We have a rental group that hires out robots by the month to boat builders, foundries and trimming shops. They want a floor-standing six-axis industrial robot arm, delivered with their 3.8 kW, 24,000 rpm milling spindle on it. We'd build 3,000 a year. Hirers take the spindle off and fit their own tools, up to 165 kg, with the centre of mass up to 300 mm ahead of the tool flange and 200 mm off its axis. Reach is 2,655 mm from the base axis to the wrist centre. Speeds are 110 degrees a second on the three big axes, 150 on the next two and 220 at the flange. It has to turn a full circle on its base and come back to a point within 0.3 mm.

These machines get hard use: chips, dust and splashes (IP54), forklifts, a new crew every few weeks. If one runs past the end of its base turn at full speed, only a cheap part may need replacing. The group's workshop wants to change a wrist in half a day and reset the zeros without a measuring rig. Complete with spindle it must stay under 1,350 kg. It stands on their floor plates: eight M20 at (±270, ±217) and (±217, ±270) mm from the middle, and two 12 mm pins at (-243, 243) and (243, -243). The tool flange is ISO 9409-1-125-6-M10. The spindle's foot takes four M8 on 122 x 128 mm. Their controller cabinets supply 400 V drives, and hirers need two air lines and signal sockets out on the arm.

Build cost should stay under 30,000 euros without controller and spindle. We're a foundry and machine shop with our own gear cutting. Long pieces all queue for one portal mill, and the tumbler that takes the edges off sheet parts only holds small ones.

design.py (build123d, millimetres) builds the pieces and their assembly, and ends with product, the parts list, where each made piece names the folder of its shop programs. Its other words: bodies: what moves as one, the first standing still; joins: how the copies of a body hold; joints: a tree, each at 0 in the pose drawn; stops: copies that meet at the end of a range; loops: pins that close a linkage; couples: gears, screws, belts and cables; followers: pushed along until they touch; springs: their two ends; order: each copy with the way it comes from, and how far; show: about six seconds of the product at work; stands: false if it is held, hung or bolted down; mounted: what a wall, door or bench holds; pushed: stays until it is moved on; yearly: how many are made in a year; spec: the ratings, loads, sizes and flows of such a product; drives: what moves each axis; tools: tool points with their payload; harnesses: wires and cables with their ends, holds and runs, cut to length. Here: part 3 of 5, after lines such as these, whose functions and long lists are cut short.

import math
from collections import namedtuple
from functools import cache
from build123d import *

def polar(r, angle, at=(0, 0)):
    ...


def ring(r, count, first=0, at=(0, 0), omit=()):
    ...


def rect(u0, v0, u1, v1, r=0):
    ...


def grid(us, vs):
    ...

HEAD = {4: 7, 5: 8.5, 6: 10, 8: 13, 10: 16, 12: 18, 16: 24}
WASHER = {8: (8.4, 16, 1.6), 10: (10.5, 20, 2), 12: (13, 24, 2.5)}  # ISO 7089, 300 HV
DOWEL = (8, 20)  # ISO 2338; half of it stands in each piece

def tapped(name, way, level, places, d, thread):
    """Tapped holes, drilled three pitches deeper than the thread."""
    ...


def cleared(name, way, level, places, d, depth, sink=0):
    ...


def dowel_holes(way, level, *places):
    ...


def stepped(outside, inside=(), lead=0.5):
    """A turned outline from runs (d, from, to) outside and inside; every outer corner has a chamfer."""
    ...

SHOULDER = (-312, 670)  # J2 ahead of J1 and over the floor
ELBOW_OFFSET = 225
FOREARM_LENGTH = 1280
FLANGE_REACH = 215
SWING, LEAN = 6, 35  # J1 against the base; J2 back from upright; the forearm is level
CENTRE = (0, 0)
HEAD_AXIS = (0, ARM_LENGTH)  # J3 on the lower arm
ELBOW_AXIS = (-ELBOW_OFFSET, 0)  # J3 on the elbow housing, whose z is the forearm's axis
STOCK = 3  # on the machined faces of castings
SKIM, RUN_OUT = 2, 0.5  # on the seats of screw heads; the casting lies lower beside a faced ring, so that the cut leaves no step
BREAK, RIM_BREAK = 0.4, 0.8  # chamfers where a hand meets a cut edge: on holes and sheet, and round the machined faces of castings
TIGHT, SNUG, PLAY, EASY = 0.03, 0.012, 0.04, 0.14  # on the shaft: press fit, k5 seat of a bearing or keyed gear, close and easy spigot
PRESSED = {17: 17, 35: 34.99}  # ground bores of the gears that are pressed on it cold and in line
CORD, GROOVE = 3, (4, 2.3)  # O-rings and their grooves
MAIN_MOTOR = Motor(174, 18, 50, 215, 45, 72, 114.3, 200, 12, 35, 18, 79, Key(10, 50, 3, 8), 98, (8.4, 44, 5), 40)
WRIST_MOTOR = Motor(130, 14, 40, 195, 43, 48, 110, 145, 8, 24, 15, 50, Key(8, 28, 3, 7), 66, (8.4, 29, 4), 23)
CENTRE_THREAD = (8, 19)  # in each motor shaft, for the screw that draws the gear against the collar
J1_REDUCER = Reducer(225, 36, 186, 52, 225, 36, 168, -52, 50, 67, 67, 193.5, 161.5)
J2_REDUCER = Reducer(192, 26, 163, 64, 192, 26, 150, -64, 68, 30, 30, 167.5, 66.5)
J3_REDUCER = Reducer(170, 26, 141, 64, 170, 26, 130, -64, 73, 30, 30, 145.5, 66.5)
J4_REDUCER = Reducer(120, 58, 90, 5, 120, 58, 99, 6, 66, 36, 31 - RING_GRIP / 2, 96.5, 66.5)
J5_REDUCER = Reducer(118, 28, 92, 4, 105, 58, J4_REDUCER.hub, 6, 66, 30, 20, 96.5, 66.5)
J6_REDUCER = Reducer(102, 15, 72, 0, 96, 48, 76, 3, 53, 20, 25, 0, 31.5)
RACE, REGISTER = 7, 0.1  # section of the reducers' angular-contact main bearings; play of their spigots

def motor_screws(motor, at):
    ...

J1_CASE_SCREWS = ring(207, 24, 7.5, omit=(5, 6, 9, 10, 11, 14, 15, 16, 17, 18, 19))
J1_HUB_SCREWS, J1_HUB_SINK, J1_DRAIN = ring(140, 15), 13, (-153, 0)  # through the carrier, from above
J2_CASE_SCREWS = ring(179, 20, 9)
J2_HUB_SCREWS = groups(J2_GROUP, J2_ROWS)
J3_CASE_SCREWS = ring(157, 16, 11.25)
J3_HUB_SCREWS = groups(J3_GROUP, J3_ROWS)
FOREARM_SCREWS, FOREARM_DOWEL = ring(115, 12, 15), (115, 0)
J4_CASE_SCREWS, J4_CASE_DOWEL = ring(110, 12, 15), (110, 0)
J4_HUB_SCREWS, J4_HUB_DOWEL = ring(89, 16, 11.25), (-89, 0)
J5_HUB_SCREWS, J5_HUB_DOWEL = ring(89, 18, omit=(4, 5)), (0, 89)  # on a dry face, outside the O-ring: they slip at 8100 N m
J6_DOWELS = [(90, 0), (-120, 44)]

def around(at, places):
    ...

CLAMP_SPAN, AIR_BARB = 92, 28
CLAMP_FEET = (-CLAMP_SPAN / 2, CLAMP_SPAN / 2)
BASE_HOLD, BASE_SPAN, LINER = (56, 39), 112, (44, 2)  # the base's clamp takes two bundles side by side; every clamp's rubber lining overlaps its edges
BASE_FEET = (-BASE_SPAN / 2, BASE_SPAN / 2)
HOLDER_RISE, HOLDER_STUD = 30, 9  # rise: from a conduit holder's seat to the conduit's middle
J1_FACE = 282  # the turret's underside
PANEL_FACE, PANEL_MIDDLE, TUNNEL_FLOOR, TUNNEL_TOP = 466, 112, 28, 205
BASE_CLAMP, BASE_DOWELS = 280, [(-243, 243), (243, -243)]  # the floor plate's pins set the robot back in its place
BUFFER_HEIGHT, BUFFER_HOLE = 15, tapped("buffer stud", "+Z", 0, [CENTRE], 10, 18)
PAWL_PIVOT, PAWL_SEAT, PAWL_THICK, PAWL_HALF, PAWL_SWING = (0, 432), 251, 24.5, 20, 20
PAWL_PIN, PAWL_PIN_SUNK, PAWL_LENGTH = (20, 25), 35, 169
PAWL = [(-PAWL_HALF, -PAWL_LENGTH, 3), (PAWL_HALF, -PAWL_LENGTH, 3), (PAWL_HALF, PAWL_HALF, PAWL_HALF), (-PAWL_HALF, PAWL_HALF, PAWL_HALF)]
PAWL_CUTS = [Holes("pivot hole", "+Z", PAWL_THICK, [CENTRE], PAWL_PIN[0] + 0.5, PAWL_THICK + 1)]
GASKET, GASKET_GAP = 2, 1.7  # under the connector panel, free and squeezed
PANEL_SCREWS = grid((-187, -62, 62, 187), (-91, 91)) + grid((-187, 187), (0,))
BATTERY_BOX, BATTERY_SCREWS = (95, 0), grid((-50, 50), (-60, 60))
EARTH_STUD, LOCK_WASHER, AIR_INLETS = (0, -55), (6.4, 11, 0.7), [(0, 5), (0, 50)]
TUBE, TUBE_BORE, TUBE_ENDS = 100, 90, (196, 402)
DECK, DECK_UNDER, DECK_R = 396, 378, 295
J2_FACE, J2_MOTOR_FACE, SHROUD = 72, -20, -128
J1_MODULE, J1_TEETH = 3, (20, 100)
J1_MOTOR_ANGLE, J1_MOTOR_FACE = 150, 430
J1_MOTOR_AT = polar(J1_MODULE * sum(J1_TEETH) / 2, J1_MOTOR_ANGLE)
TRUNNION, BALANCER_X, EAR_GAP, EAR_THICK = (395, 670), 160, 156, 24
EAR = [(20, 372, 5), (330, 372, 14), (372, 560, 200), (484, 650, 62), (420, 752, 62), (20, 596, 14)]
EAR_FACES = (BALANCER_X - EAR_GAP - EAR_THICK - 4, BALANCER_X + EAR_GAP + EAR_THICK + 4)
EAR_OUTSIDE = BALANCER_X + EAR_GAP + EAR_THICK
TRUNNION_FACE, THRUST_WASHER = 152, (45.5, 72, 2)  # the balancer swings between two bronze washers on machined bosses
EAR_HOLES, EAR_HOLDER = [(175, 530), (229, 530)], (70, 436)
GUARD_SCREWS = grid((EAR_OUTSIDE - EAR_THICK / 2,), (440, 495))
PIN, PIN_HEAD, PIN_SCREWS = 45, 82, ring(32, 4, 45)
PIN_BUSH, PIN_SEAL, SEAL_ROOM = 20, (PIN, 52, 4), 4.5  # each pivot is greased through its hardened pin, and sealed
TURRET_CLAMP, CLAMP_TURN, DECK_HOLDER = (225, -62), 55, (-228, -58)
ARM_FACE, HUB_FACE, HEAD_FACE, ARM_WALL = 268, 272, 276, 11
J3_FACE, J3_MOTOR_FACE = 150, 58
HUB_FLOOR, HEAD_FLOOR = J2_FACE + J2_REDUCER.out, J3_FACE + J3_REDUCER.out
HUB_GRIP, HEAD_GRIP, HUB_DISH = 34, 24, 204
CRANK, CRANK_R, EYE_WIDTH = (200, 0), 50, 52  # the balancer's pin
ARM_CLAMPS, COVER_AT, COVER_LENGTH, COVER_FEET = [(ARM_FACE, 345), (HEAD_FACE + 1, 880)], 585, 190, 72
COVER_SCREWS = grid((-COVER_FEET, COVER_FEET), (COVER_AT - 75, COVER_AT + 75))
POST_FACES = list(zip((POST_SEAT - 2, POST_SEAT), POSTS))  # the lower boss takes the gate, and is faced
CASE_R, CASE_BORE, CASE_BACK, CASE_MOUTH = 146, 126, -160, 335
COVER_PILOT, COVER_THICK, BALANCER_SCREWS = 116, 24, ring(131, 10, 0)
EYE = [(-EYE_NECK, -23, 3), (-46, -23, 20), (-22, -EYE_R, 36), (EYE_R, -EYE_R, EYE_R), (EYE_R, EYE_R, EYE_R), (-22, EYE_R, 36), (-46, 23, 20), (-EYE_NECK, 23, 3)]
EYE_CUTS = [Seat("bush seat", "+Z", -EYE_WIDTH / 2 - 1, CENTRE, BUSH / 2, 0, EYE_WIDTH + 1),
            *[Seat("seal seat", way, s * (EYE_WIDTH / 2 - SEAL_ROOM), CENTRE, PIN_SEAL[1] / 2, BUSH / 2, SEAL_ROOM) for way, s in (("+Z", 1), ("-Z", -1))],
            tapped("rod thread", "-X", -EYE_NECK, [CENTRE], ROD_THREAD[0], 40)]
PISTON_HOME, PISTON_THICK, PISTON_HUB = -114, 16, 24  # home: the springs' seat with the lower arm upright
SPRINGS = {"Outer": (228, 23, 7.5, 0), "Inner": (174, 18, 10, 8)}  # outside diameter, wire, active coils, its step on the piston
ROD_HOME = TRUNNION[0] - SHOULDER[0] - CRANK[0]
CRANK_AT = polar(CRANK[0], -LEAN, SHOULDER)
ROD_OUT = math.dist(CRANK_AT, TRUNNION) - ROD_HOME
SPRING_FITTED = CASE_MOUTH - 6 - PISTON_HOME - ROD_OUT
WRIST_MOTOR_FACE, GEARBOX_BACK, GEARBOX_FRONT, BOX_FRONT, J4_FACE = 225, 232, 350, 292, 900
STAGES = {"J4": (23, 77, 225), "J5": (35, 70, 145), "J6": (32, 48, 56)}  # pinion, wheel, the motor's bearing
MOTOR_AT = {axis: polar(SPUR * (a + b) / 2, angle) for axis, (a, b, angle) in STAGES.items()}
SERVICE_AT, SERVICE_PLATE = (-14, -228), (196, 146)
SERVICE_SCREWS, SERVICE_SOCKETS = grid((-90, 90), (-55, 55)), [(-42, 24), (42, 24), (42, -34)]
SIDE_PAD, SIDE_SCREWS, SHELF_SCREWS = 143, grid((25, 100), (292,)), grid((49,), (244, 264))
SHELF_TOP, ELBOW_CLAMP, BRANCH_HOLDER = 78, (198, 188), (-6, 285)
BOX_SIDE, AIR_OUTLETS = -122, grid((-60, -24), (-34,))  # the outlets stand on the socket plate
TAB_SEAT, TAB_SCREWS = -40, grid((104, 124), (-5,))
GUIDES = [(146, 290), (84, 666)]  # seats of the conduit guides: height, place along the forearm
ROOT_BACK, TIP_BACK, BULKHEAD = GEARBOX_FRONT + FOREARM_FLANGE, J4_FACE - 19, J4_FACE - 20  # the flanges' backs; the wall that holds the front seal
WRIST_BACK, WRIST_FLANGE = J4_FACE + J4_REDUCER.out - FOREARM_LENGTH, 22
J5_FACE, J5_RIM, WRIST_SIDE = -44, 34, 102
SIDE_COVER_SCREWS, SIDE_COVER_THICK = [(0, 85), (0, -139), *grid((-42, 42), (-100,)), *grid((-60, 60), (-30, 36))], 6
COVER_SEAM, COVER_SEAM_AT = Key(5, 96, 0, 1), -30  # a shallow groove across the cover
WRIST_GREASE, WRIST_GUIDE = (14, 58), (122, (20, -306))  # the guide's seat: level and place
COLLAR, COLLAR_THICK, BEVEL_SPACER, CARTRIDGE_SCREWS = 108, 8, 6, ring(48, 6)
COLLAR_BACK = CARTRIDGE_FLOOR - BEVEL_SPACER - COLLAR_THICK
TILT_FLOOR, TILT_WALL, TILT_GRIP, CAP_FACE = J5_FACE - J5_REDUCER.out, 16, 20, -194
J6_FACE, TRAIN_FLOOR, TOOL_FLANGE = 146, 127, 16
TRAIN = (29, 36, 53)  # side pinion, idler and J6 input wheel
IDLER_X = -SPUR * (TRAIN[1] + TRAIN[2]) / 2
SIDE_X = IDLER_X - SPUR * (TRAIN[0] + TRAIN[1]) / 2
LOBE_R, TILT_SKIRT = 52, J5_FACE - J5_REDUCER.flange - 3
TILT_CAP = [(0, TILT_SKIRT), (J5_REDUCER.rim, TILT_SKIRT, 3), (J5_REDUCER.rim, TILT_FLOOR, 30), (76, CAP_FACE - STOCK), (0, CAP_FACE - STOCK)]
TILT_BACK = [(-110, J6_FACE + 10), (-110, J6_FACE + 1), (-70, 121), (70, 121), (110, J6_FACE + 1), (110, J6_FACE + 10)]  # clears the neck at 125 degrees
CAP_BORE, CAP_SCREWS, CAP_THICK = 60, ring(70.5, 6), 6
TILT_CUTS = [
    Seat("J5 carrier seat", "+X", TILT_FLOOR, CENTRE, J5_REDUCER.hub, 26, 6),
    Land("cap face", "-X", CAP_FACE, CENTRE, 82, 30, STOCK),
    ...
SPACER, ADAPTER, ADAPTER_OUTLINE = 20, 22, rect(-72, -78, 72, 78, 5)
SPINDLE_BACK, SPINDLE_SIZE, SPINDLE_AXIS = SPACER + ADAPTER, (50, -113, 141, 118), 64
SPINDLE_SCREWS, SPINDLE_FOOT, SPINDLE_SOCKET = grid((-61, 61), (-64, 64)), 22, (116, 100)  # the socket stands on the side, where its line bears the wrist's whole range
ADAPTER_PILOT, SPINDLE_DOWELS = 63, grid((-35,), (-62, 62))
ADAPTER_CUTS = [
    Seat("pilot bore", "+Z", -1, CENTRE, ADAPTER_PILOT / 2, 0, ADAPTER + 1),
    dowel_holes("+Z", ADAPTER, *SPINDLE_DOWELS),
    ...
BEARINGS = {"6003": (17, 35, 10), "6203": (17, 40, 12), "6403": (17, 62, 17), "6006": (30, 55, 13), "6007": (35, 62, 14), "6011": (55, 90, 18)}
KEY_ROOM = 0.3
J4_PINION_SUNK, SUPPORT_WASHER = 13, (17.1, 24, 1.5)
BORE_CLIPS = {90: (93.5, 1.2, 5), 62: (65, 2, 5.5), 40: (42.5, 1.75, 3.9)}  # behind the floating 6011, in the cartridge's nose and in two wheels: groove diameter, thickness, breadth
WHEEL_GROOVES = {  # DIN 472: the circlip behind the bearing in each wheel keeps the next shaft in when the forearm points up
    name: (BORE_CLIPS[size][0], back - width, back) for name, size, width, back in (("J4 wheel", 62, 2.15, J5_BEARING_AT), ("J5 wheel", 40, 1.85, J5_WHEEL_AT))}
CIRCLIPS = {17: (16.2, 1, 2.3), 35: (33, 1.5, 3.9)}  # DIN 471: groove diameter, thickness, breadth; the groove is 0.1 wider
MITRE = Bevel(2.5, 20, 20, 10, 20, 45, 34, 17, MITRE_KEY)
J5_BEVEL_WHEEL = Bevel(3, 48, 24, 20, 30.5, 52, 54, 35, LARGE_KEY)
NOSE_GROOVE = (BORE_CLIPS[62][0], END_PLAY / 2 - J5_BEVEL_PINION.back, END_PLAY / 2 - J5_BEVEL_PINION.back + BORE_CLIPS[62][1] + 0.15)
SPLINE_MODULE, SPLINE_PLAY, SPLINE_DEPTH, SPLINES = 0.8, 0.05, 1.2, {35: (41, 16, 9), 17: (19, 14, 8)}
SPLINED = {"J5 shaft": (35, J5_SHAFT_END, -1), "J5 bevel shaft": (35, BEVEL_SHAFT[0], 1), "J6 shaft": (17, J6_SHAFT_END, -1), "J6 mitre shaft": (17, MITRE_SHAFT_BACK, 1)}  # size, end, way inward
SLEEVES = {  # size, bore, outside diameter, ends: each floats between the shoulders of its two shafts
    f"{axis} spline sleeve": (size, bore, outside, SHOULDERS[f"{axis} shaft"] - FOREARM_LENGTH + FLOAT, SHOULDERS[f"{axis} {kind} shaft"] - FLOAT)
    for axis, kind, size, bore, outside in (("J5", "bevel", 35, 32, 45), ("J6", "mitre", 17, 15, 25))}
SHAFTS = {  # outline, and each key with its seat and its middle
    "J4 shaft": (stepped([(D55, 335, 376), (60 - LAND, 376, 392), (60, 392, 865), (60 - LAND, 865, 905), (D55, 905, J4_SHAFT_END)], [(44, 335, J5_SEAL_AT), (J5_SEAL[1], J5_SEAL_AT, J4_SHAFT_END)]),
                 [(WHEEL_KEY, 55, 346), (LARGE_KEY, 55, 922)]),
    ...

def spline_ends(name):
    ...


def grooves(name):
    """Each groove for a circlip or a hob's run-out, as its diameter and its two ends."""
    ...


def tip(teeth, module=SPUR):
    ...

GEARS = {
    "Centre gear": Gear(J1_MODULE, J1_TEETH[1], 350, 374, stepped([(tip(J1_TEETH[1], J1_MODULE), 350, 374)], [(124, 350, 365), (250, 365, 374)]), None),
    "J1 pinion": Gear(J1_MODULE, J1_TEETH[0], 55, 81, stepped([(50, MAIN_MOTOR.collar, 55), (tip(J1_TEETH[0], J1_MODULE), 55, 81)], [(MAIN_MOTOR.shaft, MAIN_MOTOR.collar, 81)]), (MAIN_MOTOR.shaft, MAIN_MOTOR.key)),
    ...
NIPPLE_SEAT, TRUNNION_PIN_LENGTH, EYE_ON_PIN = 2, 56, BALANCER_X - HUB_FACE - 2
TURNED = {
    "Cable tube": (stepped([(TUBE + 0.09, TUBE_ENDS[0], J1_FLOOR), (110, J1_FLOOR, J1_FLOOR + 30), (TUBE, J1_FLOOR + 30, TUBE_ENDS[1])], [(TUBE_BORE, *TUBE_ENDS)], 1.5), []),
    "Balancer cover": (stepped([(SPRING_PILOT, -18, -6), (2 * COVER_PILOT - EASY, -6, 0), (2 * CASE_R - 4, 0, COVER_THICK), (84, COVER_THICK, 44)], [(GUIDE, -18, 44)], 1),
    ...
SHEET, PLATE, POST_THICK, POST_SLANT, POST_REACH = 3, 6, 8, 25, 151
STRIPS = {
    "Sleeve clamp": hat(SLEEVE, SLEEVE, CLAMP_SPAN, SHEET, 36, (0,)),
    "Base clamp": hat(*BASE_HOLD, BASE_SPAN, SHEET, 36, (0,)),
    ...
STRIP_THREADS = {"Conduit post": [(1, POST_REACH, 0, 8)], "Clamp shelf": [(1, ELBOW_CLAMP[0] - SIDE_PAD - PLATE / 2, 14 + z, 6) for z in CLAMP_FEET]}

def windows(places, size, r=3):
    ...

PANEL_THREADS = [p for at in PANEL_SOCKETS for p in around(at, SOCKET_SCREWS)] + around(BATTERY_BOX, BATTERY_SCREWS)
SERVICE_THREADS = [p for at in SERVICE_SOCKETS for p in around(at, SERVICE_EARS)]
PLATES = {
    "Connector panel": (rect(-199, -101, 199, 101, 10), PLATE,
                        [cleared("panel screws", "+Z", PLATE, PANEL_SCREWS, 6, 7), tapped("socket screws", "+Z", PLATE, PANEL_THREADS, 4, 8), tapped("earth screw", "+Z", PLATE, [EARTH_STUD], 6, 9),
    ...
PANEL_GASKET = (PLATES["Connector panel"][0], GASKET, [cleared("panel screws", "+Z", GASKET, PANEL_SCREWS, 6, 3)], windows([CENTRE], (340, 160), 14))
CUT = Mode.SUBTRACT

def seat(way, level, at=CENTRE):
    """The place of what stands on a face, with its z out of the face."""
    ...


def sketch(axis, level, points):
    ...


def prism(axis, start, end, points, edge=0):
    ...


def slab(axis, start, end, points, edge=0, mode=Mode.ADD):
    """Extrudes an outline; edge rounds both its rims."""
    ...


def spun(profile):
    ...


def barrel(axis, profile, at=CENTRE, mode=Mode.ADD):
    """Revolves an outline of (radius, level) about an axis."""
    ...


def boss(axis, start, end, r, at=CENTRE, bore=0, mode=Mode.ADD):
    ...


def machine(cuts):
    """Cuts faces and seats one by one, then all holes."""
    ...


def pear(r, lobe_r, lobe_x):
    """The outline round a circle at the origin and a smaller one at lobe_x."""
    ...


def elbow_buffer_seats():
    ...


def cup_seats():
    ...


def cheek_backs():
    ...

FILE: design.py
@cache
def cast_tilt_housing():
    with BuildPart() as part:
        extrude(pear(J6_REDUCER.rim, LOBE_R, SIDE_X).moved(Pos(0, 0, 110)), J6_FACE + STOCK - 110, (0, 0, 1))
        slab("X", -220, 120, TILT_BACK, mode=Mode.INTERSECT)
        loft([sketch("Z", z, rect(x0, -half, TILT_SKIRT - 1, half, r)) for z, x0, half, r in ((10, SIDE_X - 24, 74, 40), (75, SIDE_X - 37, 64, 34), (124, SIDE_X - 42, 44, 24))])
        barrel("X", TILT_CAP)
        for y, z in J5_HUB_SCREWS:  # flutes for the carrier screws, closed where the arm joins
            r = math.hypot(y, z)
            flute = prism("X", CAP_FACE - 20, TILT_FLOOR - TILT_GRIP - SKIM, rect(r - 11, -11, r + (11 if z > 70 else 60), 11, 11))
            add(flute.rotate(Axis.X, math.degrees(math.atan2(z, y))), mode=CUT)
        # The rooms of the reducer, the mitre gears and the spur train
        skirt, pilot = J5_REDUCER.nose + 2, J5_REDUCER.hub - STOCK
        barrel("X", [(0, -60), (skirt, -60), (skirt, TILT_FLOOR + 6), (pilot, TILT_FLOOR + 6), (pilot, TILT_FLOOR + STOCK), (31, TILT_FLOOR + STOCK), (31, TILT_FLOOR - TILT_WALL),
                     (66, TILT_FLOOR - TILT_WALL, 5), (66, SIDE_X, 20), (CAP_BORE - 1, CAP_FACE + 20), (CAP_BORE - 1, CAP_FACE - 10), (0, CAP_FACE - 10)], mode=CUT)
        barrel("Z", [(0, 12), (30.5, 12), (30.5, 57), (24.5, 57), (24.5, 140), (0, 140)], (SIDE_X, 0), CUT)
        for x, teeth in zip((SIDE_X, IDLER_X, 0), TRAIN):
            boss("Z", TRAIN_FLOOR, 160, tip(teeth) / 2 + 3, (x, 0), mode=CUT)
        boss("Z", TRAIN_FLOOR - 2, TRAIN_FLOOR + STOCK, 13, (IDLER_X, 0))
    return part.part


def make_tilt_housing():
    with BuildPart() as part:
        add(cast_tilt_housing())
        machine(TILT_CUTS)
    return part.part


# ---- Turned pieces, shafts and gears
def cut_grooves(name):
    for d, start, end in grooves(name):
        boss("Z", start, end, d / 2 + 3, bore=d / 2, mode=CUT)


def turned(name):
    profile, holes = TURNED[name]
    with BuildPart() as part:
        revolve(sketch("Y", 0, profile), Axis.Z)
        cut_grooves(name)
        machine(holes)
    return part.part


def key_outline(key, level, middle):
    """A round-ended key, seen along x."""
    return sketch("X", level, rect(-key.width / 2, middle - key.length / 2, key.width / 2, middle + key.length / 2, key.width / 2))


def keyway_floor(key, d):
    return d / 2 + key.proud - key.height

def shaft(name):
    profile, keys = SHAFTS[name]
    with BuildPart() as part:
        revolve(sketch("Y", 0, profile), Axis.Z)
        cut_grooves(name)
        for key, d, z in keys:
            extrude(key_outline(key, keyway_floor(key, d), z), key.height, (1, 0, 0), mode=CUT)
        if name in SPLINED:
            size, (start, end) = SPLINED[name][0], spline_ends(name)
            add(spun(rect(0, start - 1, size, end + 1)) - spline(size, start - 2, end + 2, SPLINE_PLAY), mode=CUT)
    return part.part


def sleeve(name):
    size, _, _, start, end = SLEEVES[name]
    with BuildPart() as part:
        add(turned(name))
        add(spline(size, start - 1, end + 1), mode=CUT)
    return part.part


def keyed_bore(d, key, start, end):
    slab("Z", start, end, rect(0, -key.width / 2, d / 2 + key.proud + KEY_ROOM, key.width / 2), mode=CUT)


BACKLASH = 0.12


def flanks(module, teeth, backlash=BACKLASH, addendum=1):
    """Four points (radius, half the tooth's angle) up a 20 degree involute, and the root's radius."""
    pitch = module * teeth / 2
    base, root, top = pitch * math.cos(math.radians(20)), pitch - 1.25 * module, pitch + addendum * module
    involute = lambda r: math.tan(math.acos(base / r)) - math.acos(base / r)
    low = max(base, root)
    return [(r, math.degrees((math.pi * module / 2 - backlash) / (2 * pitch) + involute(pitch) - involute(r))) for r in (low, (low + pitch) / 2, pitch, top)], root


def spline(size, start, end, play=0):
    """The room in a sleeve; with play, what the hob leaves of a shaft."""
    return Solid.extrude(tooth_outline(SPLINE_MODULE, SPLINES[size][0], play, SPLINE_DEPTH).moved(Pos(0, 0, start)), (0, 0, end - start))


def tooth_outline(module, teeth, backlash=BACKLASH, addendum=1):
    (low, _, middle, top), root = flanks(module, teeth, backlash, addendum)
    edges = []
    for k in range(teeth):
        at = lambda r, a: polar(r, 360 * k / teeth + a)
        for s in (-1, 1):
            edges.append(Edge.make_three_point_arc(*[at(r, s * a) for r, a in (low, middle, top)]))
            if root < low[0]:
                edges.append(Edge.make_line(at(root, s * low[1]), at(low[0], s * low[1])))
        edges += [Edge.make_line(at(top[0], -top[1]), at(top[0], top[1])), Edge.make_line(at(root, low[1]), at(root, 360 / teeth - low[1]))]
    return Face(Wire(edges))


CENTRE_GEAR_SCREWS = ring(75, 6)
CENTRE_GEAR_HOLES = [cleared("sleeve screws", "+Z", GEARS["Centre gear"].end - 9, CENTRE_GEAR_SCREWS, 8, 16)]


def gear(name, holes=()):
    g = GEARS[name]
    rim = g.module * (g.teeth / 2 - 1.5)
    with BuildPart() as part:
        revolve(sketch("Y", 0, g.profile), Axis.Z)
        boss("Z", g.start, g.end, rim + 20, bore=rim, mode=CUT)
        add(Solid.extrude(tooth_outline(g.module, g.teeth).moved(Pos(0, 0, g.start)), (0, 0, g.end - g.start)) - spun(rect(0, g.start, rim, g.end)))
        if g.key:
            keyed_bore(*g.key, min(z for _, z in g.profile), max(z for _, z in g.profile))
        if name in WHEEL_GROOVES:
            d, start, end = WHEEL_GROOVES[name]
            boss("Z", start, end, d / 2, mode=CUT)
        machine(holes)
    return part.part


def bevel_gear(g):
    """A straight bevel gear with its apex at the origin and its hub toward -z."""
    cone, r = math.atan2(g.teeth, g.mate), g.module * g.teeth / 2
    reach, virtual = r / math.sin(cone), r / math.cos(cone)
    small = 1 - g.face / reach
    on_back = lambda up, side=0: Vector(r + up * math.cos(cone), side, up * math.sin(cone) - reach * math.cos(cone))
    points, root = flanks(g.module, 2 * virtual / g.module, 0.2)
    side = [polar(*p) for p in [(root - 1, points[0][1]), *points]]
    heel = [on_back(u - virtual, s * v) for s in (1, -1) for u, v in side[::s]]
    tooth = Solid.make_loft([Wire.make_polygon([p * f for p in heel]) for f in (1, small)], ruled=True)
    a, b, c, d = on_back(-1.25 * g.module) * (small - 0.01), on_back(-1.25 * g.module) * 1.01, on_back(-2.2 * g.module) * 1.01, on_back(-2 * g.module) * (small - 0.01)
    with BuildPart() as part:
        barrel("Z", [(PRESSED[g.bore] / 2, -g.front), (d.X, -g.front), (a.X, a.Z), (b.X, b.Z), (c.X, c.Z), (g.hub / 2, c.Z), (g.hub / 2, 1 - g.back), (g.bore / 2 + 2, 1 - g.back), (g.bore / 2 + 2, -g.back), (PRESSED[g.bore] / 2, -g.back)])
        with PolarLocations(0, g.teeth):
            add(tooth)
        keyed_bore(g.bore, g.key, -g.back, 0)
    return part.part


def make_cable_tube():
    return turned("Cable tube")


def make_balancer_cover():
    return turned("Balancer cover")


def make_guide_tube():
    return turned("Guide tube")


def make_piston():
    return turned("Piston")


def make_balancer_rod():
    return turned("Balancer rod")


def make_crank_pin():
    return turned("Crank pin")


def make_trunnion_pin():
    return turned("Trunnion pin")


def make_bearing_cartridge():
    with BuildPart() as part:
        add(turned("Bearing cartridge"))
        boss("Z", *NOSE_GROOVE[1:], NOSE_GROOVE[0] / 2, mode=CUT)
    return part.part


def make_bearing_spacer():
    return turned("Bearing spacer")


def make_bevel_spacer():
    return turned("Bevel spacer")


def make_crush_cup():
    return turned("Crush cup")


def make_j5_spline_sleeve():
    return sleeve("J5 spline sleeve")


def make_j6_spline_sleeve():
    return sleeve("J6 spline sleeve")


def make_idler_pin():
    return turned("Idler pin")


def make_wrist_cap():
    return turned("Wrist cap")


def make_tool_flange():
    return turned("Tool flange")


def make_tool_spacer():
    return turned("Tool spacer")


def make_j4_shaft():
    return shaft("J4 shaft")


def make_j5_shaft():
    return shaft("J5 shaft")


def make_j6_shaft():
    return shaft("J6 shaft")


def make_j5_bevel_shaft():
    return shaft("J5 bevel shaft")


def make_j6_mitre_shaft():
    return shaft("J6 mitre shaft")


def make_cross_shaft():
    return shaft("Cross shaft")


def make_side_shaft():
    return shaft("Side shaft")


def make_centre_gear():
    return gear("Centre gear", CENTRE_GEAR_HOLES)


def make_j1_pinion():
    return gear("J1 pinion")


def make_j4_pinion():
    return gear("J4 pinion")


def make_j5_pinion():
    return gear("J5 pinion")


def make_j6_pinion():
    return gear("J6 pinion")


def make_j4_wheel():
    return gear("J4 wheel")


def make_j5_wheel():
    return gear("J5 wheel")


def make_j6_wheel():
    return gear("J6 wheel")


def make_side_pinion():
    return gear("Side pinion")


def make_idler_gear():
    return gear("Idler gear")


def make_j6_input_wheel():
    return gear("J6 input wheel")


def make_rod_eye():
    with BuildPart() as part:
        slab("Z", -EYE_WIDTH / 2, EYE_WIDTH / 2, EYE)
        machine(EYE_CUTS)
    return part.part


def make_stop_pawl():
    with BuildPart() as part:
        slab("Z", 0, PAWL_THICK, PAWL)
        machine(PAWL_CUTS)
    return part.part


def make_spindle_adapter():
    with BuildPart() as part:
        slab("Z", 0, ADAPTER, ADAPTER_OUTLINE)
        machine(ADAPTER_CUTS)
    return part.part


def tube(inside, outside, length):
    with BuildPart() as part:
        boss("Z", 0, length, outside / 2, bore=inside / 2)
    return part.part


def spring(name):
    outside, wire, _, step = SPRINGS[name]
    return tube(outside - 2 * wire, outside, SPRING_FITTED - step)


def make_outer_spring():
    return spring("Outer")


def make_inner_spring():
    return spring("Inner")


# ---- Sheet pieces
def on_leg(name, leg, along, across=0):
    """The place on the upper face of a strip's leg."""
    s = STRIPS[name]
    a, b = (Vector(*p) for p in s.path[leg:leg + 2])
    ahead = (b - a).normalized()
    up = Vector(-ahead.Y, ahead.X)
    return Plane(a + ahead * along + up * (s.thick / 2) + Vector(0, 0, across), x_dir=ahead, z_dir=up).location


def strip(name):
    """Bent with an inner radius of its thickness."""
    s = STRIPS[name]
    with BuildPart() as part:
        with BuildSketch():
            with BuildLine():
                FilletPolyline(s.path, radius=1.5 * s.thick)
            trace(line_width=s.thick)
        extrude(amount=s.width / 2, both=True)
        for leg, along, across, d in s.holes + STRIP_THREADS.get(name, []):
            with Locations(on_leg(name, leg, along, across)):
                Hole(d / 2, s.thick + 0.5)
    return part.part


def plate(name):
    return flat(*PLATES[name])


def flat(outline, thick, holes, windows):
    with BuildPart() as part:
        slab("Z", 0, thick, outline)
        for window in windows:
            slab("Z", 0, thick, window, mode=CUT)
        machine(holes)
    return part.part


def make_sleeve_clamp():
    return strip("Sleeve clamp")


def make_base_clamp():
    return strip("Base clamp")


def make_cable_cover():
    return strip("Cable cover")


def make_conduit_post():
    return strip("Conduit post")


def make_elbow_guard():
    return strip("Elbow guard")


def make_clamp_shelf():
    return strip("Clamp shelf")


def make_encoder_guard():
    return strip("Encoder guard")


def make_connector_panel():
    with BuildPart() as part:
        add(plate("Connector panel"))
        chamfer([edge for face in part.faces().filter_by(Plane.XY) for edge in face.outer_wire().edges()], BREAK)
    return part.part


def make_panel_gasket():
    return flat(*PANEL_GASKET)


def make_socket_plate():
    return plate("Socket plate")


def make_cable_tray():
    return strip("Cable tray")  # its cut edges are broken 0.4


def make_balancer_guard():
    return plate("Balancer guard")


def make_wrist_side_cover():
    with BuildPart() as part:
        add(plate("Wrist side cover"))
        slab("Z", SIDE_COVER_THICK - COVER_SEAM.height, SIDE_COVER_THICK, windows([(0, COVER_SEAM_AT)], (COVER_SEAM.length, COVER_SEAM.width), COVER_SEAM.width / 2)[0], mode=CUT)
    return part.part


# ---- Bought units
def octagon(side, corner):
    a, b = side / 2, side / 2 - corner
    return [(u, v, 5) for u, v in ((a, -b), (a, b), (b, a), (-b, a), (-a, b), (-a, -b), (-b, -a), (b, -a))]


def seal_groove(r, level, way=-1):
    boss("Z", *sorted((level, level + way * GROOVE[1])), r + GROOVE[0] / 2, bore=r - GROOVE[0] / 2, mode=CUT)


def motor_seal(m):
    return math.ceil(m.spigot / 2) + 3.5


def motor_sockets(m):
    """The mouths of the power and the encoder socket."""
    return (m.side / 2 + 14, 0, 30 - m.length), (m.cap_r + 14, 0, -m.length - 22)


def motor_housing(m):
    room = m.side / 2 - 9
    with BuildPart() as part:
        slab("Z", -m.flange, 0, rect(-m.side / 2, -m.side / 2, m.side / 2, m.side / 2, 14))
        slab("Z", -m.length, -m.flange, octagon(m.side - 2, m.corner))
        barrel("Z", stepped([(m.spigot - PLAY, -1, 4)]))
        x, _, z = motor_sockets(m)[0]
        slab("X", room, x - 11, windows([(0, z)], [m.socket + 12] * 2, 4)[0])
        boss("X", room, x, m.socket / 2, (0, z))
        barrel("Z", [(0, 5), (m.shaft / 2 + 0.1, 5), (m.shaft / 2 + 0.1, -26), (room, -26), (room, 14 - m.length), (10.1, 14 - m.length), (10.1, -m.length), (0, -m.length)], mode=CUT)
        seal_groove(motor_seal(m), 0)
        machine([cleared("flange screws", "+Z", 0, motor_screws(m, CENTRE), m.screw, m.flange)])
    return part.part


def motor_stator(m):
    with BuildPart() as part:
        barrel("Z", stepped([(m.side - 30, 56 - m.length, 72 - m.length), (m.side - 18, 72 - m.length, -46), (m.side - 30, -46, -30)],
                            [(m.rotor + 10, 56 - m.length, 72 - m.length), (m.rotor + 2, 72 - m.length, -46), (m.rotor + 10, -46, -30)], 2))
    return part.part


def motor_rotor(m):
    with BuildPart() as part:
        barrel("Z", stepped([(20, -m.length - 22, 72 - m.length), (m.rotor, 72 - m.length, -46), (m.shaft, -46, 5), (m.shaft + 6, 5, m.collar), (m.shaft - SNUG, m.collar, m.reach)]))
        extrude(key_outline(m.key, m.shaft / 2 - 3, m.reach - 3 - m.key.length / 2), 3 + m.key.proud, (1, 0, 0))
        machine([tapped("centre hole", "+Z", m.reach, [CENTRE], *CENTRE_THREAD)])
    return part.part


def motor_brake(m):
    with BuildPart() as part:
        boss("Z", 14 - m.length, 50 - m.length, m.side / 2 - 18, bore=10.5)
    return part.part


def motor_encoder(m):
    with BuildPart() as part:
        boss("Z", -m.length - 30, -m.length, 36, bore=10.5)
    return part.part


def encoder_cap(m):
    x, _, z = motor_sockets(m)[1]
    with BuildPart() as part:
        slab("Z", -m.length - 9, -m.length, octagon(2 * m.cap_r + 12, 0.6 * m.cap_r + 3))
        barrel("Z", [(0, -m.length), (m.cap_r, -m.length), (m.cap_r - 7, -m.length - m.cap, 10), (0, -m.length - m.cap)])
        slab("X", 0, x - 11, rect(-16, z - 15, 16, z + 15, 3))
        boss("X", 0, x, 9, (0, z))
        boss("Z", 5 - m.length - m.cap, -m.length, m.cap_r - 11, mode=CUT)
    return part.part


def race_levels(r):
    return r.start + 2, min(r.end - 4, r.out - 17) - RACE


def reducer_rooms(r, discs=True):
    """Rooms of the two main bearings and, between them, of the two cycloid discs."""
    for z in race_levels(r):
        boss("Z", z, z + RACE, r.hub + 3, bore=r.hub + 3 - RACE - 0.1, mode=CUT)
    if discs:
        boss("Z", *disc_levels(r), r.hub + 1, bore=r.bore + 10, mode=CUT)


def disc_levels(r):
    low, high = race_levels(r)
    return low + RACE + 1, min(high - 1, r.out - 0.36 * (r.out - r.start) - 3)


def reducer_case(r, holes, notched=(), own=()):
    """notched: the case screws whose counterbores open to the rim; own: the unit's own screws, in notches of the rim."""
    room, lip = r.hub + 0.5, min(r.hub + 0.5, r.pilot - 7)
    inside = [(2 * lip, -r.back, r.start - 1), (2 * room, r.start - 1, r.end)] if lip < room else [(2 * room, -r.back, r.end)]
    outside = [(2 * r.pilot - REGISTER, -r.back, 0), (2 * r.rim, 0, r.flange), (2 * r.nose, r.flange, r.end)]
    with BuildPart() as part:
        barrel("Z", stepped([run for run in outside if run[2] > run[1]], inside, 1))
        if r.case_seal:
            seal_groove(r.case_seal, 0, 1)
        else:  # the J6 unit's pear-shaped flange closes the spur train, and a round and a relieved dowel locate it
            extrude(pear(r.rim + 0.5, LOBE_R, SIDE_X) - Face(Wire.make_circle(r.rim - 10)), r.flange - 1, (0, 0, 1))
            barrel("Z", stepped([(8 - 0.02, -7, 2)]), J6_DOWELS[1])
            slab("Z", -7, 2, windows(J6_DOWELS[:1], (4, 8 - 0.02), 2)[0])
        for places, half in ((notched, 8), (own, 9)):
            for x, y in places:
                notch = prism("Z", r.flange - 13, r.flange + 1, rect(math.hypot(x, y) - half, -half, r.rim + 20, half, half))
                add(notch.rotate(Axis.Z, math.degrees(math.atan2(y, x))), mode=CUT)
        for at in own:
            add(cap_screw(8, 8).moved(Pos(*at, r.flange - 13)))
        reducer_rooms(r, discs=False)
        machine(holes)
    return part.part


def reducer_carrier(r, holes, posts=()):
    with BuildPart() as part:
        barrel("Z", stepped([(2 * r.hub - REGISTER, r.start, r.out)], [(2 * r.bore, r.start, r.out - 13), (2 * r.mouth, r.out - 13, r.out)] if r.mouth != r.bore else [(2 * r.bore, r.start, r.out)], 1))
        boss("Z", r.start + 5.95, r.start + 9.05, r.bore + 3.05, mode=CUT)
        reducer_rooms(r)
        for at in posts:
            boss("Z", *disc_levels(r), 16, at)
        if r.hub_seal:
            seal_groove(r.hub_seal, r.out)
        machine(holes)
    return part.part


def main_bearing(r):
    return tube(2 * (r.hub + 3 - RACE), 2 * (r.hub + 3), RACE)


def cycloid_disc(r, posts):
    """The lobes and ring pins are left off"""
    low, high = disc_levels(r)
    with BuildPart() as part:
        boss("Z", 0, (high - low) / 2 - 0.25, r.hub - 0.5, bore=r.bore + 10)
        for at in posts:
            boss("Z", 0, high - low, 19, at, mode=CUT)
    return part.part


def reducer_input(r, outside, inside, key=None, key_ends=None, name=None):
    """A reducer's input member, with a keyway in its first bore or a square-ended key on its first diameter."""
    with BuildPart() as part:
        barrel("Z", stepped(outside, inside))
        if key != MAIN_MOTOR.key:  # those of J2 and J3 ride on the motor's shaft, and come out with it
            boss("Z", r.start + 6, r.start + 9, r.bore + 3, bore=r.bore - 2)
        cut_grooves(name)
        if key_ends:
            slab("Z", *key_ends, rect(outside[0][0] / 2 - 2, -key.width / 2, outside[0][0] / 2 + key.proud, key.width / 2))
        elif key:
            keyed_bore(inside[0][0], key, *inside[0][1:])
        else:
            machine([tapped("centre gear screws", "-Z", outside[1][1], CENTRE_GEAR_SCREWS, 8, 12)._replace(depth=12.1)])
    return part.part


def make_spindle_body():
    half, low, high, deep = SPINDLE_SIZE
    with BuildPart() as part:
        slab("Y", low, high, rect(-half, 0, half, deep, 5), 2)
        slab("Z", 0, SPINDLE_FOOT, rect(-70, -76, 70, 76, 4))
        barrel("Y", stepped([(58, low - 42, low - 34), (74, low - 34, low + 2)], lead=3), (0, SPINDLE_AXIS))
        boss("Y", low - 50, high - 20, 20.1, (0, SPINDLE_AXIS), mode=CUT)
        for y in (low + 18, high - 14):  # seams of the end caps
            add(prism("Y", y - 0.5, y + 0.5, rect(-half - 1, SPINDLE_FOOT, half + 1, deep + 1)) - prism("Y", y - 1, y + 1, rect(1 - half, 0, half - 1, deep - 1, 4)), mode=CUT)
        boss("X", half - 2, half + 12, 12, SPINDLE_SOCKET)
        for x in (-14, 0, 14):  # air outlets
            slab("Z", deep - 3, deep, rect(x - 3, 36, x + 3, 54, 3), mode=CUT)
        slab("Z", 0, DOWEL[1] / 2 + 2, windows(SPINDLE_DOWELS[1:], (DOWEL[0], DOWEL[0] + 2), DOWEL[0] / 2)[0], mode=CUT)  # a slot for the second dowel
        machine([cleared("foot screws", "+Z", SPINDLE_FOOT, SPINDLE_SCREWS, 8, SPINDLE_FOOT), dowel_holes("-Z", 0, SPINDLE_DOWELS[0])])
    return part.part


def make_spindle_shaft():
    """With its ISO 30 collet holder."""
    low, high = SPINDLE_SIZE[1:3]
    with BuildPart() as part:
        barrel("Y", stepped([(34, low - 82, low - 66), (26, low - 66, low - 52), (40, low - 52, high - 22)], [(10, low - 82, low - 60), (0, low - 60, high - 22)], 2), (0, SPINDLE_AXIS))
    return part.part


def make_spindle_head():
    """The tool-release cylinder, with its air fittings."""
    high = SPINDLE_SIZE[2]
    with BuildPart() as part:
        barrel("Y", stepped([(88, high, high + 8), (36, high + 8, high + 42), (24, high + 42, high + 54), (32, high + 54, high + 82)], lead=2), (0, SPINDLE_AXIS))
        for at in ring(32, 4, 45, (0, SPINDLE_AXIS)):
            barrel("Y", stepped([(15, high + 4, high + 22), (12, high + 22, high + 34)], lead=1), at)
    return part.part


def ring_holder(bore):
    """A split ring on an M8 stud; what it holds runs along y."""
    with BuildPart() as part:
        boss("Y", -16, 16, 24, (0, HOLDER_RISE))
        slab("Z", 0, 20, rect(-14, -13, 14, 13, 3))
        slab("Y", -10, 10, rect(-31, HOLDER_RISE - 7, 31, HOLDER_RISE + 7, 2))
        boss("Z", -HOLDER_STUD, 0, 4)
        boss("Y", -20, 20, bore / 2, (0, HOLDER_RISE), mode=CUT)
    return part.part


def socket(window, ears, height):
    """A bulkhead housing with its insert and locking bolts."""
    w, h, ear = window[0] / 2, window[1] / 2, max(u for u, _ in ears) + 6
    with BuildPart() as part:
        slab("Z", 0, 4, rect(-ear, -h - 5, ear, h + 5, 4))
        slab("Z", 4, height, rect(-w - 2, -h - 3, w + 2, h + 3, 6))
        slab("Z", -16, 0, rect(1 - w, 1 - h, w - 1, h - 1, 4))
        boss("Y", -h - 8, h + 8, 4, (0, height - 10))
        slab("Z", height - 14, height, rect(2 - w, 1 - h, w - 2, h - 1, 3), mode=CUT)
        slab("Z", height - 14, height - 4, rect(8 - w, 7 - h, w - 8, h - 7, 2))
        machine([cleared("flange screws", "+Z", 4, ears, 4, 4)])
    return part.part


def make_battery_box():
    with BuildPart() as part:
        slab("Z", 0, 4, rect(-58, -68, 58, 68, 6))
        slab("Z", -52, 22, rect(-42, -42, 42, 42, 14), 3)
        machine([cleared("flange screws", "+Z", 4, BATTERY_SCREWS, 4, 4)])
    return part.part


def buffer(d):
    with BuildPart() as part:
        barrel("Z", stepped([(10, -15, 0), (d, 0, BUFFER_HEIGHT)], lead=2))
    return part.part


def make_pawl_screw():
    d, length = PAWL_PIN
    with BuildPart() as part:
        barrel("Z", stepped([(16, -PAWL_PIN_SUNK - 22, -PAWL_PIN_SUNK), (d - PLAY, -PAWL_PIN_SUNK, length), (30, length, length + 14)]))
        slab("Z", length + 6, length + 14, ring(5.8, 6), mode=CUT)
    return part.part


def make_driver_plug():
    with BuildPart() as part:
        barrel("Z", stepped([(16, -12, 0), (21, 0, 3)]))
        slab("Z", -4, 3, ring(4.6, 6), mode=CUT)
    return part.part


def make_tube_bush():
    wall, bore = TUBE_BORE / 2 + 0.04, TUBE_BORE / 2 - 1.5
    with BuildPart() as part:
        barrel("Z", [(bore, -20), (wall - 0.6, -20), (wall, -18), (wall, 0), (60, 0), (60, 16), (bore, 16, 15)])
    return part.part


def make_air_coupling():
    with BuildPart() as part:
        slab("Z", 0, 8, ring(12.7, 6))
        barrel("Z", stepped([(9, -AIR_BARB, -14), (16, -14, 1), (20, 1, 26)]))
        boss("Z", -AIR_BARB, 26, 3.5, mode=CUT)
    return part.part


def make_coupling_nut():
    with BuildPart() as part:
        slab("Z", -8, 0, ring(13.8, 6))
        boss("Z", -8, 0, 8, mode=CUT)
    return part.part


def make_grease_plug():
    with BuildPart() as part:
        slab("Z", 0, 5, ring(6.9, 6))
        boss("Z", -7, 0, 4)
    return part.part


def make_grease_nipple():
    with BuildPart() as part:
        slab("Z", 0, 3.5, ring(6.35, 6))
        barrel("Z", stepped([(10, -5.5, 0), (5, 0, 7), (6.5, 7, 10.5)], [(2, -5.5, 10.5)], 1))
    return part.part


def liner(inside, rise):
    """A rubber strip, stuck into a hat section."""
    width, thick = LINER
    with BuildPart() as part:
        slab("Z", -width / 2, width / 2, [(-inside / 2, 0), (inside / 2, 0), (inside / 2, rise, SHEET), (-inside / 2, rise, SHEET)])
        slab("Z", -width, width, rect(thick - inside / 2, -5, inside / 2 - thick, rise - thick, SHEET - thick), mode=CUT)
    return part.part


def make_diamond_pin():
    """Its head bears on two lands along y, so it clocks a flange and leaves the centring to the spigot. It is shut in between two blind holes."""
    d, length = DOWEL
    with BuildPart() as part:
        barrel("Z", stepped([(d + 0.02, 0, length / 2 - 1), (d - 1, length / 2 - 1, length / 2), (d - PLAY, length / 2, length)], lead=0.4))
        for s in (1, -1):
            slab("Z", length / 2 - 0.5, length, [(0.5 * s, -5), (3.2 * s, 0), (0.5 * s, 5), (d * s, 0)], mode=CUT)
    return part.part


def make_dowel():
    with BuildPart() as part:
        barrel("Z", stepped([(DOWEL[0], 0, DOWEL[1])], lead=0.8))
    return part.part


def lip_seal(shaft, outside, width):
    """Its lip is drawn a little into the shaft, and its rim is tight in its seat."""
    with BuildPart() as part:
        barrel("Z", [(shaft / 2 + 0.6, 0), (outside / 2 + TIGHT, 0), (outside / 2 + TIGHT, width), (shaft / 2 + 0.6, width), (shaft / 2 - 0.2, 0.6 * width), (shaft / 2 - 0.2, 0.4 * width)])
    return part.part


def parallel_key(key):
    with BuildPart() as part:
        extrude(key_outline(key, 0, 0), key.height, (1, 0, 0))
    return part.part


@cache
def bearing(name, which):
    bore, outside, width = BEARINGS[name]
    split = bore + 0.32 * (outside - bore)
    if name == "6003":
        return tube(bore, split, width) if which == "inner" else tube(split + 0.1, outside, width)
    rim, gap = (bore / 2, 0) if which == "inner" else (outside / 2, 0.05)
    low, high, half = split / 2 + gap, outside / 2 - (split - bore) / 2 + gap, width / 4 + gap
    with BuildPart() as part:  # the row of balls is a rib on the inner ring
        barrel("Z", [(rim, 0), (low, 0), (low, width / 2 - half), (high, width / 2 - half, 2), (high, width / 2 + half, 2), (low, width / 2 + half), (low, width), (rim, width)])
    return part.part


def circlip(size):
    groove, thick, breadth = CIRCLIPS[size]
    with BuildPart() as part:  # without the lugs for the pliers
        boss("Z", 0, thick, groove / 2 + breadth, bore=groove / 2)
        slab("Z", 0, thick, rect(0, -size / 10, size, size / 10), mode=CUT)
    return part.part


def bore_circlip(size):
    groove, thick, breadth = BORE_CLIPS[size]
    with BuildPart() as part:
        boss("Z", 0, thick, groove / 2, bore=groove / 2 - breadth)
        slab("Z", 0, thick, rect(0, -size / 8, groove, size / 8), mode=CUT)
    return part.part


def o_ring(r):
    with BuildPart() as part:
        Torus(r, CORD / 2)
    return part.part


@cache
def cap_screw(d, length):
    with BuildPart() as part:
        barrel("Z", [(0, -length), (d / 2 - 0.6, -length), (d / 2, 0.6 - length), (d / 2, 0), (HEAD[d] / 2, 0), (HEAD[d] / 2, 0.9 * d), (HEAD[d] / 2 - 0.1 * d, d), (0, d)])
        slab("Z", 0.45 * d, d, ring(0.47 * d, 6), mode=CUT)
    return part.part


# ---- Frames of the links and units, in the pose
BASE = Rot(0, 0, -SWING)
TURRET = Location()
ARM = Pos(0, *SHOULDER) * Rot(-LEAN, 0, 0)
ELBOW = ARM * Pos(0, *HEAD_AXIS) * Rot(LEAN + 90, 0, 0) * Pos(0, ELBOW_OFFSET, 0)
WRIST = ELBOW * Pos(0, 0, FOREARM_LENGTH)
TOOL = WRIST * Pos(0, 0, FLANGE_REACH)
SPINDLE = TOOL * Pos(0, 0, SPINDLE_BACK)
BALANCER = Plane((BALANCER_X, *TRUNNION), x_dir=(1, 0, 0), z_dir=(0, CRANK_AT[0] - TRUNNION[0], CRANK_AT[1] - TRUNNION[1])).location
PISTON = BALANCER * Pos(0, 0, PISTON_HOME + ROD_OUT)
ROD_EYE = BALANCER * Pos(0, 0, ROD_HOME + ROD_OUT) * Rot(0, -90, 0)
CRANK_PIN = ARM * seat("+X", HUB_FACE + 2, CRANK)
TRUNNION_PINS = [seat(way, level, TRUNNION) for way, level in zip(("-X", "+X"), EAR_FACES)]
CRUSH_CUPS, SMALL_BUFFERS = [BASE * at for at in cup_seats()], [ELBOW * at for at in elbow_buffer_seats()]
TRUNNION_BOSSES = [BALANCER * seat(way, s * TRUNNION_FACE) for way, s in (("+X", 1), ("-X", -1))]
PIVOT_SEALS = [at * Pos(0, 0, -SEAL_ROOM) for at in (*TRUNNION_BOSSES, *[ROD_EYE * seat(way, s * EYE_WIDTH / 2) for way, s in (("+Z", 1), ("-Z", -1))])]
NIPPLES = [pin * Pos(0, 0, NIPPLE_SEAT) for pin in (*TRUNNION_PINS, CRANK_PIN)]
PANEL = BASE * seat("+Y", PANEL_FACE + GASKET_GAP, (0, PANEL_MIDDLE))
SOCKET_PLATE = ELBOW * seat("+Z", BOX_FRONT, SERVICE_AT)
WRIST_CAP = WRIST * seat("-X", CAP_FACE)
WRIST_COVER = WRIST * seat("+X", WRIST_SIDE)


def meshed(turn, teeth, mate, bearing):
    """The turn of a spur gear that meshes, at that bearing, with one that stands at turn."""
    return bearing + 180 + (180 - (turn - bearing) * teeth) / mate


def place(origin, x, y):
    return Plane(origin, x_dir=x, z_dir=Vector(x).cross(Vector(y))).location


REDUCERS = {  # sizes, place, the bodies of case and carrier, class, kg
    "J1": (J1_REDUCER, seat("-Z", J1_FACE), "turret", "base", "hollow RV-320C", 76),
    "J2": (J2_REDUCER, seat("+X", J2_FACE, SHOULDER), "turret", "lower arm", "RV-500N", 66),
    "J3": (J3_REDUCER, ELBOW * seat("+X", J3_FACE, ELBOW_AXIS), "elbow", "lower arm", "RV-500N", 57),
    "J4": (J4_REDUCER, ELBOW * Pos(0, 0, J4_FACE), "elbow", "wrist", "hollow RV-100C", 17),
    "J5": (J5_REDUCER, WRIST * seat("-X", J5_FACE), "wrist", "tilt housing", "hollow RV-100C", 17),
    "J6": (J6_REDUCER, WRIST * Pos(0, 0, J6_FACE), "tilt housing", "flange", "RV-60N", 10),
}
CASE = {axis: unit[1] for axis, unit in REDUCERS.items()}
CARRIER = {**CASE, "J1": BASE * seat("-Z", J1_FACE), "J2": ARM * seat("+X", J2_FACE), "J3": ARM * seat("+X", J3_FACE, HEAD_AXIS)}
MAIN_AXES, WRIST_AXES = ("J1", "J2", "J3"), ("J4", "J5", "J6")
MOTOR_SEAT = {
    "J1": seat("-Z", J1_MOTOR_FACE, J1_MOTOR_AT),
    "J2": seat("+X", J2_MOTOR_FACE, SHOULDER),
    "J3": ELBOW * seat("+X", J3_MOTOR_FACE, ELBOW_AXIS),
    **{axis: ELBOW * Pos(*at, WRIST_MOTOR_FACE) for axis, at in MOTOR_AT.items()},
}
SOCKET_TURN = {"J1": 90, "J2": 0, "J3": 90, "J4": 180, "J5": 180, "J6": 90}
MOTOR = {axis: at * Rot(0, 0, SOCKET_TURN[axis]) for axis, at in MOTOR_SEAT.items()}
ROTOR = {
    **MOTOR_SEAT,
    "J1": MOTOR_SEAT["J1"] * Rot(0, 0, -meshed(0, J1_TEETH[1], J1_TEETH[0], J1_MOTOR_ANGLE)),
    **{axis: MOTOR_SEAT[axis] * Rot(0, 0, meshed(0, wheel, pinion, angle)) for axis, (pinion, wheel, angle) in STAGES.items()},
}
PINION = {axis: ROTOR[axis] * Pos(0, 0, -WRIST_MOTOR_FACE) for axis in WRIST_AXES}
INPUT_GEAR = (-74, -2)  # of J2 and J3, from the case's face
PINION_END = {
    "J1": ROTOR["J1"] * Pos(0, 0, GEARS["J1 pinion"].end),
    **{axis: CASE[axis] * Pos(0, 0, INPUT_GEAR[1]) for axis in ("J2", "J3")},
    **{axis: at * Pos(0, 0, GEARS[f"{axis} pinion"].end - J4_PINION_SUNK * (axis == "J4")) for axis, at in PINION.items()},
}
J5_TURN = Rot(0, 0, 180 / J5_BEVEL_WHEEL.teeth)
CROSS_SHAFT = WRIST * seat("+X", 0) * Rot(0, 0, 180 / MITRE.teeth)
SIDE_SHAFT = WRIST * Pos(SIDE_X, 0, 0)
IDLER_TURN = meshed(0, TRAIN[0], TRAIN[1], 0)
IDLER = WRIST * Pos(IDLER_X, 0, 0) * Rot(0, 0, IDLER_TURN)
J6_INPUT = WRIST * Rot(0, 0, meshed(IDLER_TURN, TRAIN[1], TRAIN[2], 0))
J5_INPUT, IDLER_PIN = CASE["J5"] * J5_TURN, IDLER * Pos(0, 0, TRAIN_FLOOR)

GROOVED = {"J5 bevel shaft": WRIST, "J6 mitre shaft": WRIST, "Cross shaft": CROSS_SHAFT, "Side shaft": SIDE_SHAFT, "Idler pin": IDLER_PIN, "J5 input gear": J5_INPUT, "J6 shaft": ELBOW}
FLIP = Rot(180, 0, 0)

TRAY = BASE * Pos(0, 0, TUNNEL_FLOOR)
SLEEVE_CLAMPS = [  # the sleeve runs along each clamp's z
    place((*TURRET_CLAMP, DECK), (*polar(1, CLAMP_TURN), 0), (0, 0, 1)),
    *[ARM * place((level, 0, z), (0, -1, 0), (1, 0, 0)) for level, z in ARM_CLAMPS],
    ELBOW * place((ELBOW_CLAMP[0], SHELF_TOP, ELBOW_CLAMP[1]), (0, 0, 1), (0, 1, 0)),
    TRAY * place((0, BASE_CLAMP, SHEET), (1, 0, 0), (0, 0, 1)),
]
AIR_COUPLINGS = [PANEL * Pos(*at, PLATE) for at in AIR_INLETS] + [SOCKET_PLATE * Pos(*at, PLATE) for at in AIR_OUTLETS]
CONDUIT_POSTS = [ARM * place((level, *at), (0, 1, 0), (1, 0, 0)) * Rot(0, turn, 0) for (level, at), turn in zip(POST_FACES, (0, -8))]
BUNDLE_HOLDERS = [seat("+Z", DECK, DECK_HOLDER) * Rot(0, 0, 90), ELBOW * seat("-X", -SIDE_PAD, BRANCH_HOLDER) * Rot(0, 0, 90)]
HOLDERS = [  # the conduit runs along each holder's y
    seat("+X", EAR_OUTSIDE, EAR_HOLDER),
    *[post * on_leg("Conduit post", 1, POST_REACH) for post in CONDUIT_POSTS],
    *[ELBOW * seat("+Y", height, (0, z)) * Rot(0, 0, turn) for (height, z), turn in zip(GUIDES, (150, 155))],
    WRIST * seat("+X", *WRIST_GUIDE) * Rot(0, 0, -15),
]


def seats(frame, way, level, places):
    return [frame * seat(way, level, at) for at in places]


def mirrored(places):
    return [(u, -v) for u, v in places]


def clamp_screws(*clamps):
    return [p for at in clamps for p in seats(at, "+Y", SHEET, grid(CLAMP_FEET, (0,)))]


def flange_screws(axis, m):
    return seats(MOTOR[axis], "-Z", -m.flange, motor_screws(m, CENTRE))


def centre_screw(axis, m):
    return [PINION_END[axis] * Pos(0, 0, m.washer[2])]


SCREWS = {  # size, length, body, places
    "J1 carrier screw": (16, 120, "base", seats(CARRIER["J1"], "-Z", J1_REDUCER.start + J1_HUB_SINK, J1_HUB_SCREWS)),
    "Panel screw": (6, 16, "base", seats(PANEL, "+Z", PLATE, PANEL_SCREWS)),
    "Panel socket screw": (4, 10, "base", seats(PANEL, "+Z", PLATE + 4, PANEL_THREADS)),
    "Earth screw": (6, 8, "base", seats(PANEL, "-Z", -LOCK_WASHER[2], [EARTH_STUD])),
    "Base clamp screw": (6, 16, "base", seats(SLEEVE_CLAMPS[4], "+Y", SHEET, grid(BASE_FEET, (0,)))),
    "Crush cup screw": (8, 130, "base", [BASE * at for at in cheek_backs()]),
    "Centre gear screw": (8, 25, "centre gear", seats(TURRET, "+Z", GEARS["Centre gear"].end - 9, CENTRE_GEAR_SCREWS)),
    "J1 case screw": (16, 100, "turret", seats(TURRET, "+Z", DECK - 44, J1_CASE_SCREWS)),
    "J1 motor screw": (12, 35, "turret", flange_screws("J1", MAIN_MOTOR)),
    "J2 case screw": (12, 35, "turret", seats(CASE["J2"], "+Z", 13, J2_CASE_SCREWS)),
    "J2 motor screw": (12, 35, "turret", flange_screws("J2", MAIN_MOTOR)),
    "Trunnion screw": (6, 16, "turret", [p for pin in TRUNNION_PINS for p in seats(pin, "+Z", 6, PIN_SCREWS)]),
    "Balancer cover screw": (12, 35, "balancer", seats(BALANCER, "+Z", CASE_MOUTH + COVER_THICK - 9, BALANCER_SCREWS)),
    "Turret clamp screw": (6, 12, "turret", clamp_screws(SLEEVE_CLAMPS[0])),
    "Balancer guard screw": (8, 16, "turret", seats(TURRET, "-Y", EAR[0][0] - PLATE, GUARD_SCREWS)),
    "J2 carrier screw": (16, 55, "lower arm", seats(ARM, "+X", HUB_FLOOR + HUB_GRIP, J2_HUB_SCREWS)),
    "J3 carrier screw": (12, 45, "lower arm", seats(ARM, "+X", HEAD_FLOOR + HEAD_GRIP, around(HEAD_AXIS, J3_HUB_SCREWS))),
    "Crank pin screw": (6, 16, "lower arm", seats(CRANK_PIN, "+Z", 6, PIN_SCREWS)),
    "Arm clamp screw": (6, 12, "lower arm", clamp_screws(*SLEEVE_CLAMPS[1:3])),
    "Cable cover screw": (6, 12, "lower arm", seats(ARM, "+X", ARM_FACE + SHEET, COVER_SCREWS)),
    "Post screw": (10, 20, "lower arm", [ARM * seat("+X", level + POST_THICK, at) for level, at in POST_FACES]),
    "J3 case screw": (12, 35, "elbow", seats(CASE["J3"], "+Z", 13, J3_CASE_SCREWS)),
    "J3 motor screw": (12, 35, "elbow", flange_screws("J3", MAIN_MOTOR)),
    "Wrist motor screw": (8, 30, "elbow", [p for axis in WRIST_AXES for p in flange_screws(axis, WRIST_MOTOR)]),
    "Forearm screw": (12, 50, "elbow", seats(ELBOW, "+Z", ROOT_BACK + WASHER[12][2], FOREARM_SCREWS)),
    "J4 case screw": (8, 35, "elbow", seats(ELBOW, "-Z", TIP_BACK - WASHER[8][2], J4_CASE_SCREWS)),
    "Socket plate screw": (6, 16, "elbow", seats(SOCKET_PLATE, "+Z", PLATE, SERVICE_SCREWS)),
    "Service socket screw": (4, 10, "elbow", seats(SOCKET_PLATE, "+Z", PLATE + 4, SERVICE_THREADS)),
    "Elbow bracket screw": (6, 16, "elbow", seats(ELBOW, "+X", SIDE_PAD + PLATE, SIDE_SCREWS + SHELF_SCREWS)),
    "Encoder guard screw": (6, 16, "elbow", seats(ELBOW, "+Y", TAB_SEAT + PLATE, TAB_SCREWS)),
    "Elbow clamp screw": (6, 10, "elbow", clamp_screws(SLEEVE_CLAMPS[3])),
    "J4 carrier screw": (10, 40, "wrist", seats(WRIST, "+Z", WRIST_BACK + WRIST_FLANGE + WASHER[10][2], J4_HUB_SCREWS)),
    "Cartridge screw": (6, 25, "wrist", seats(WRIST, "-Z", COLLAR_BACK, CARTRIDGE_SCREWS)),
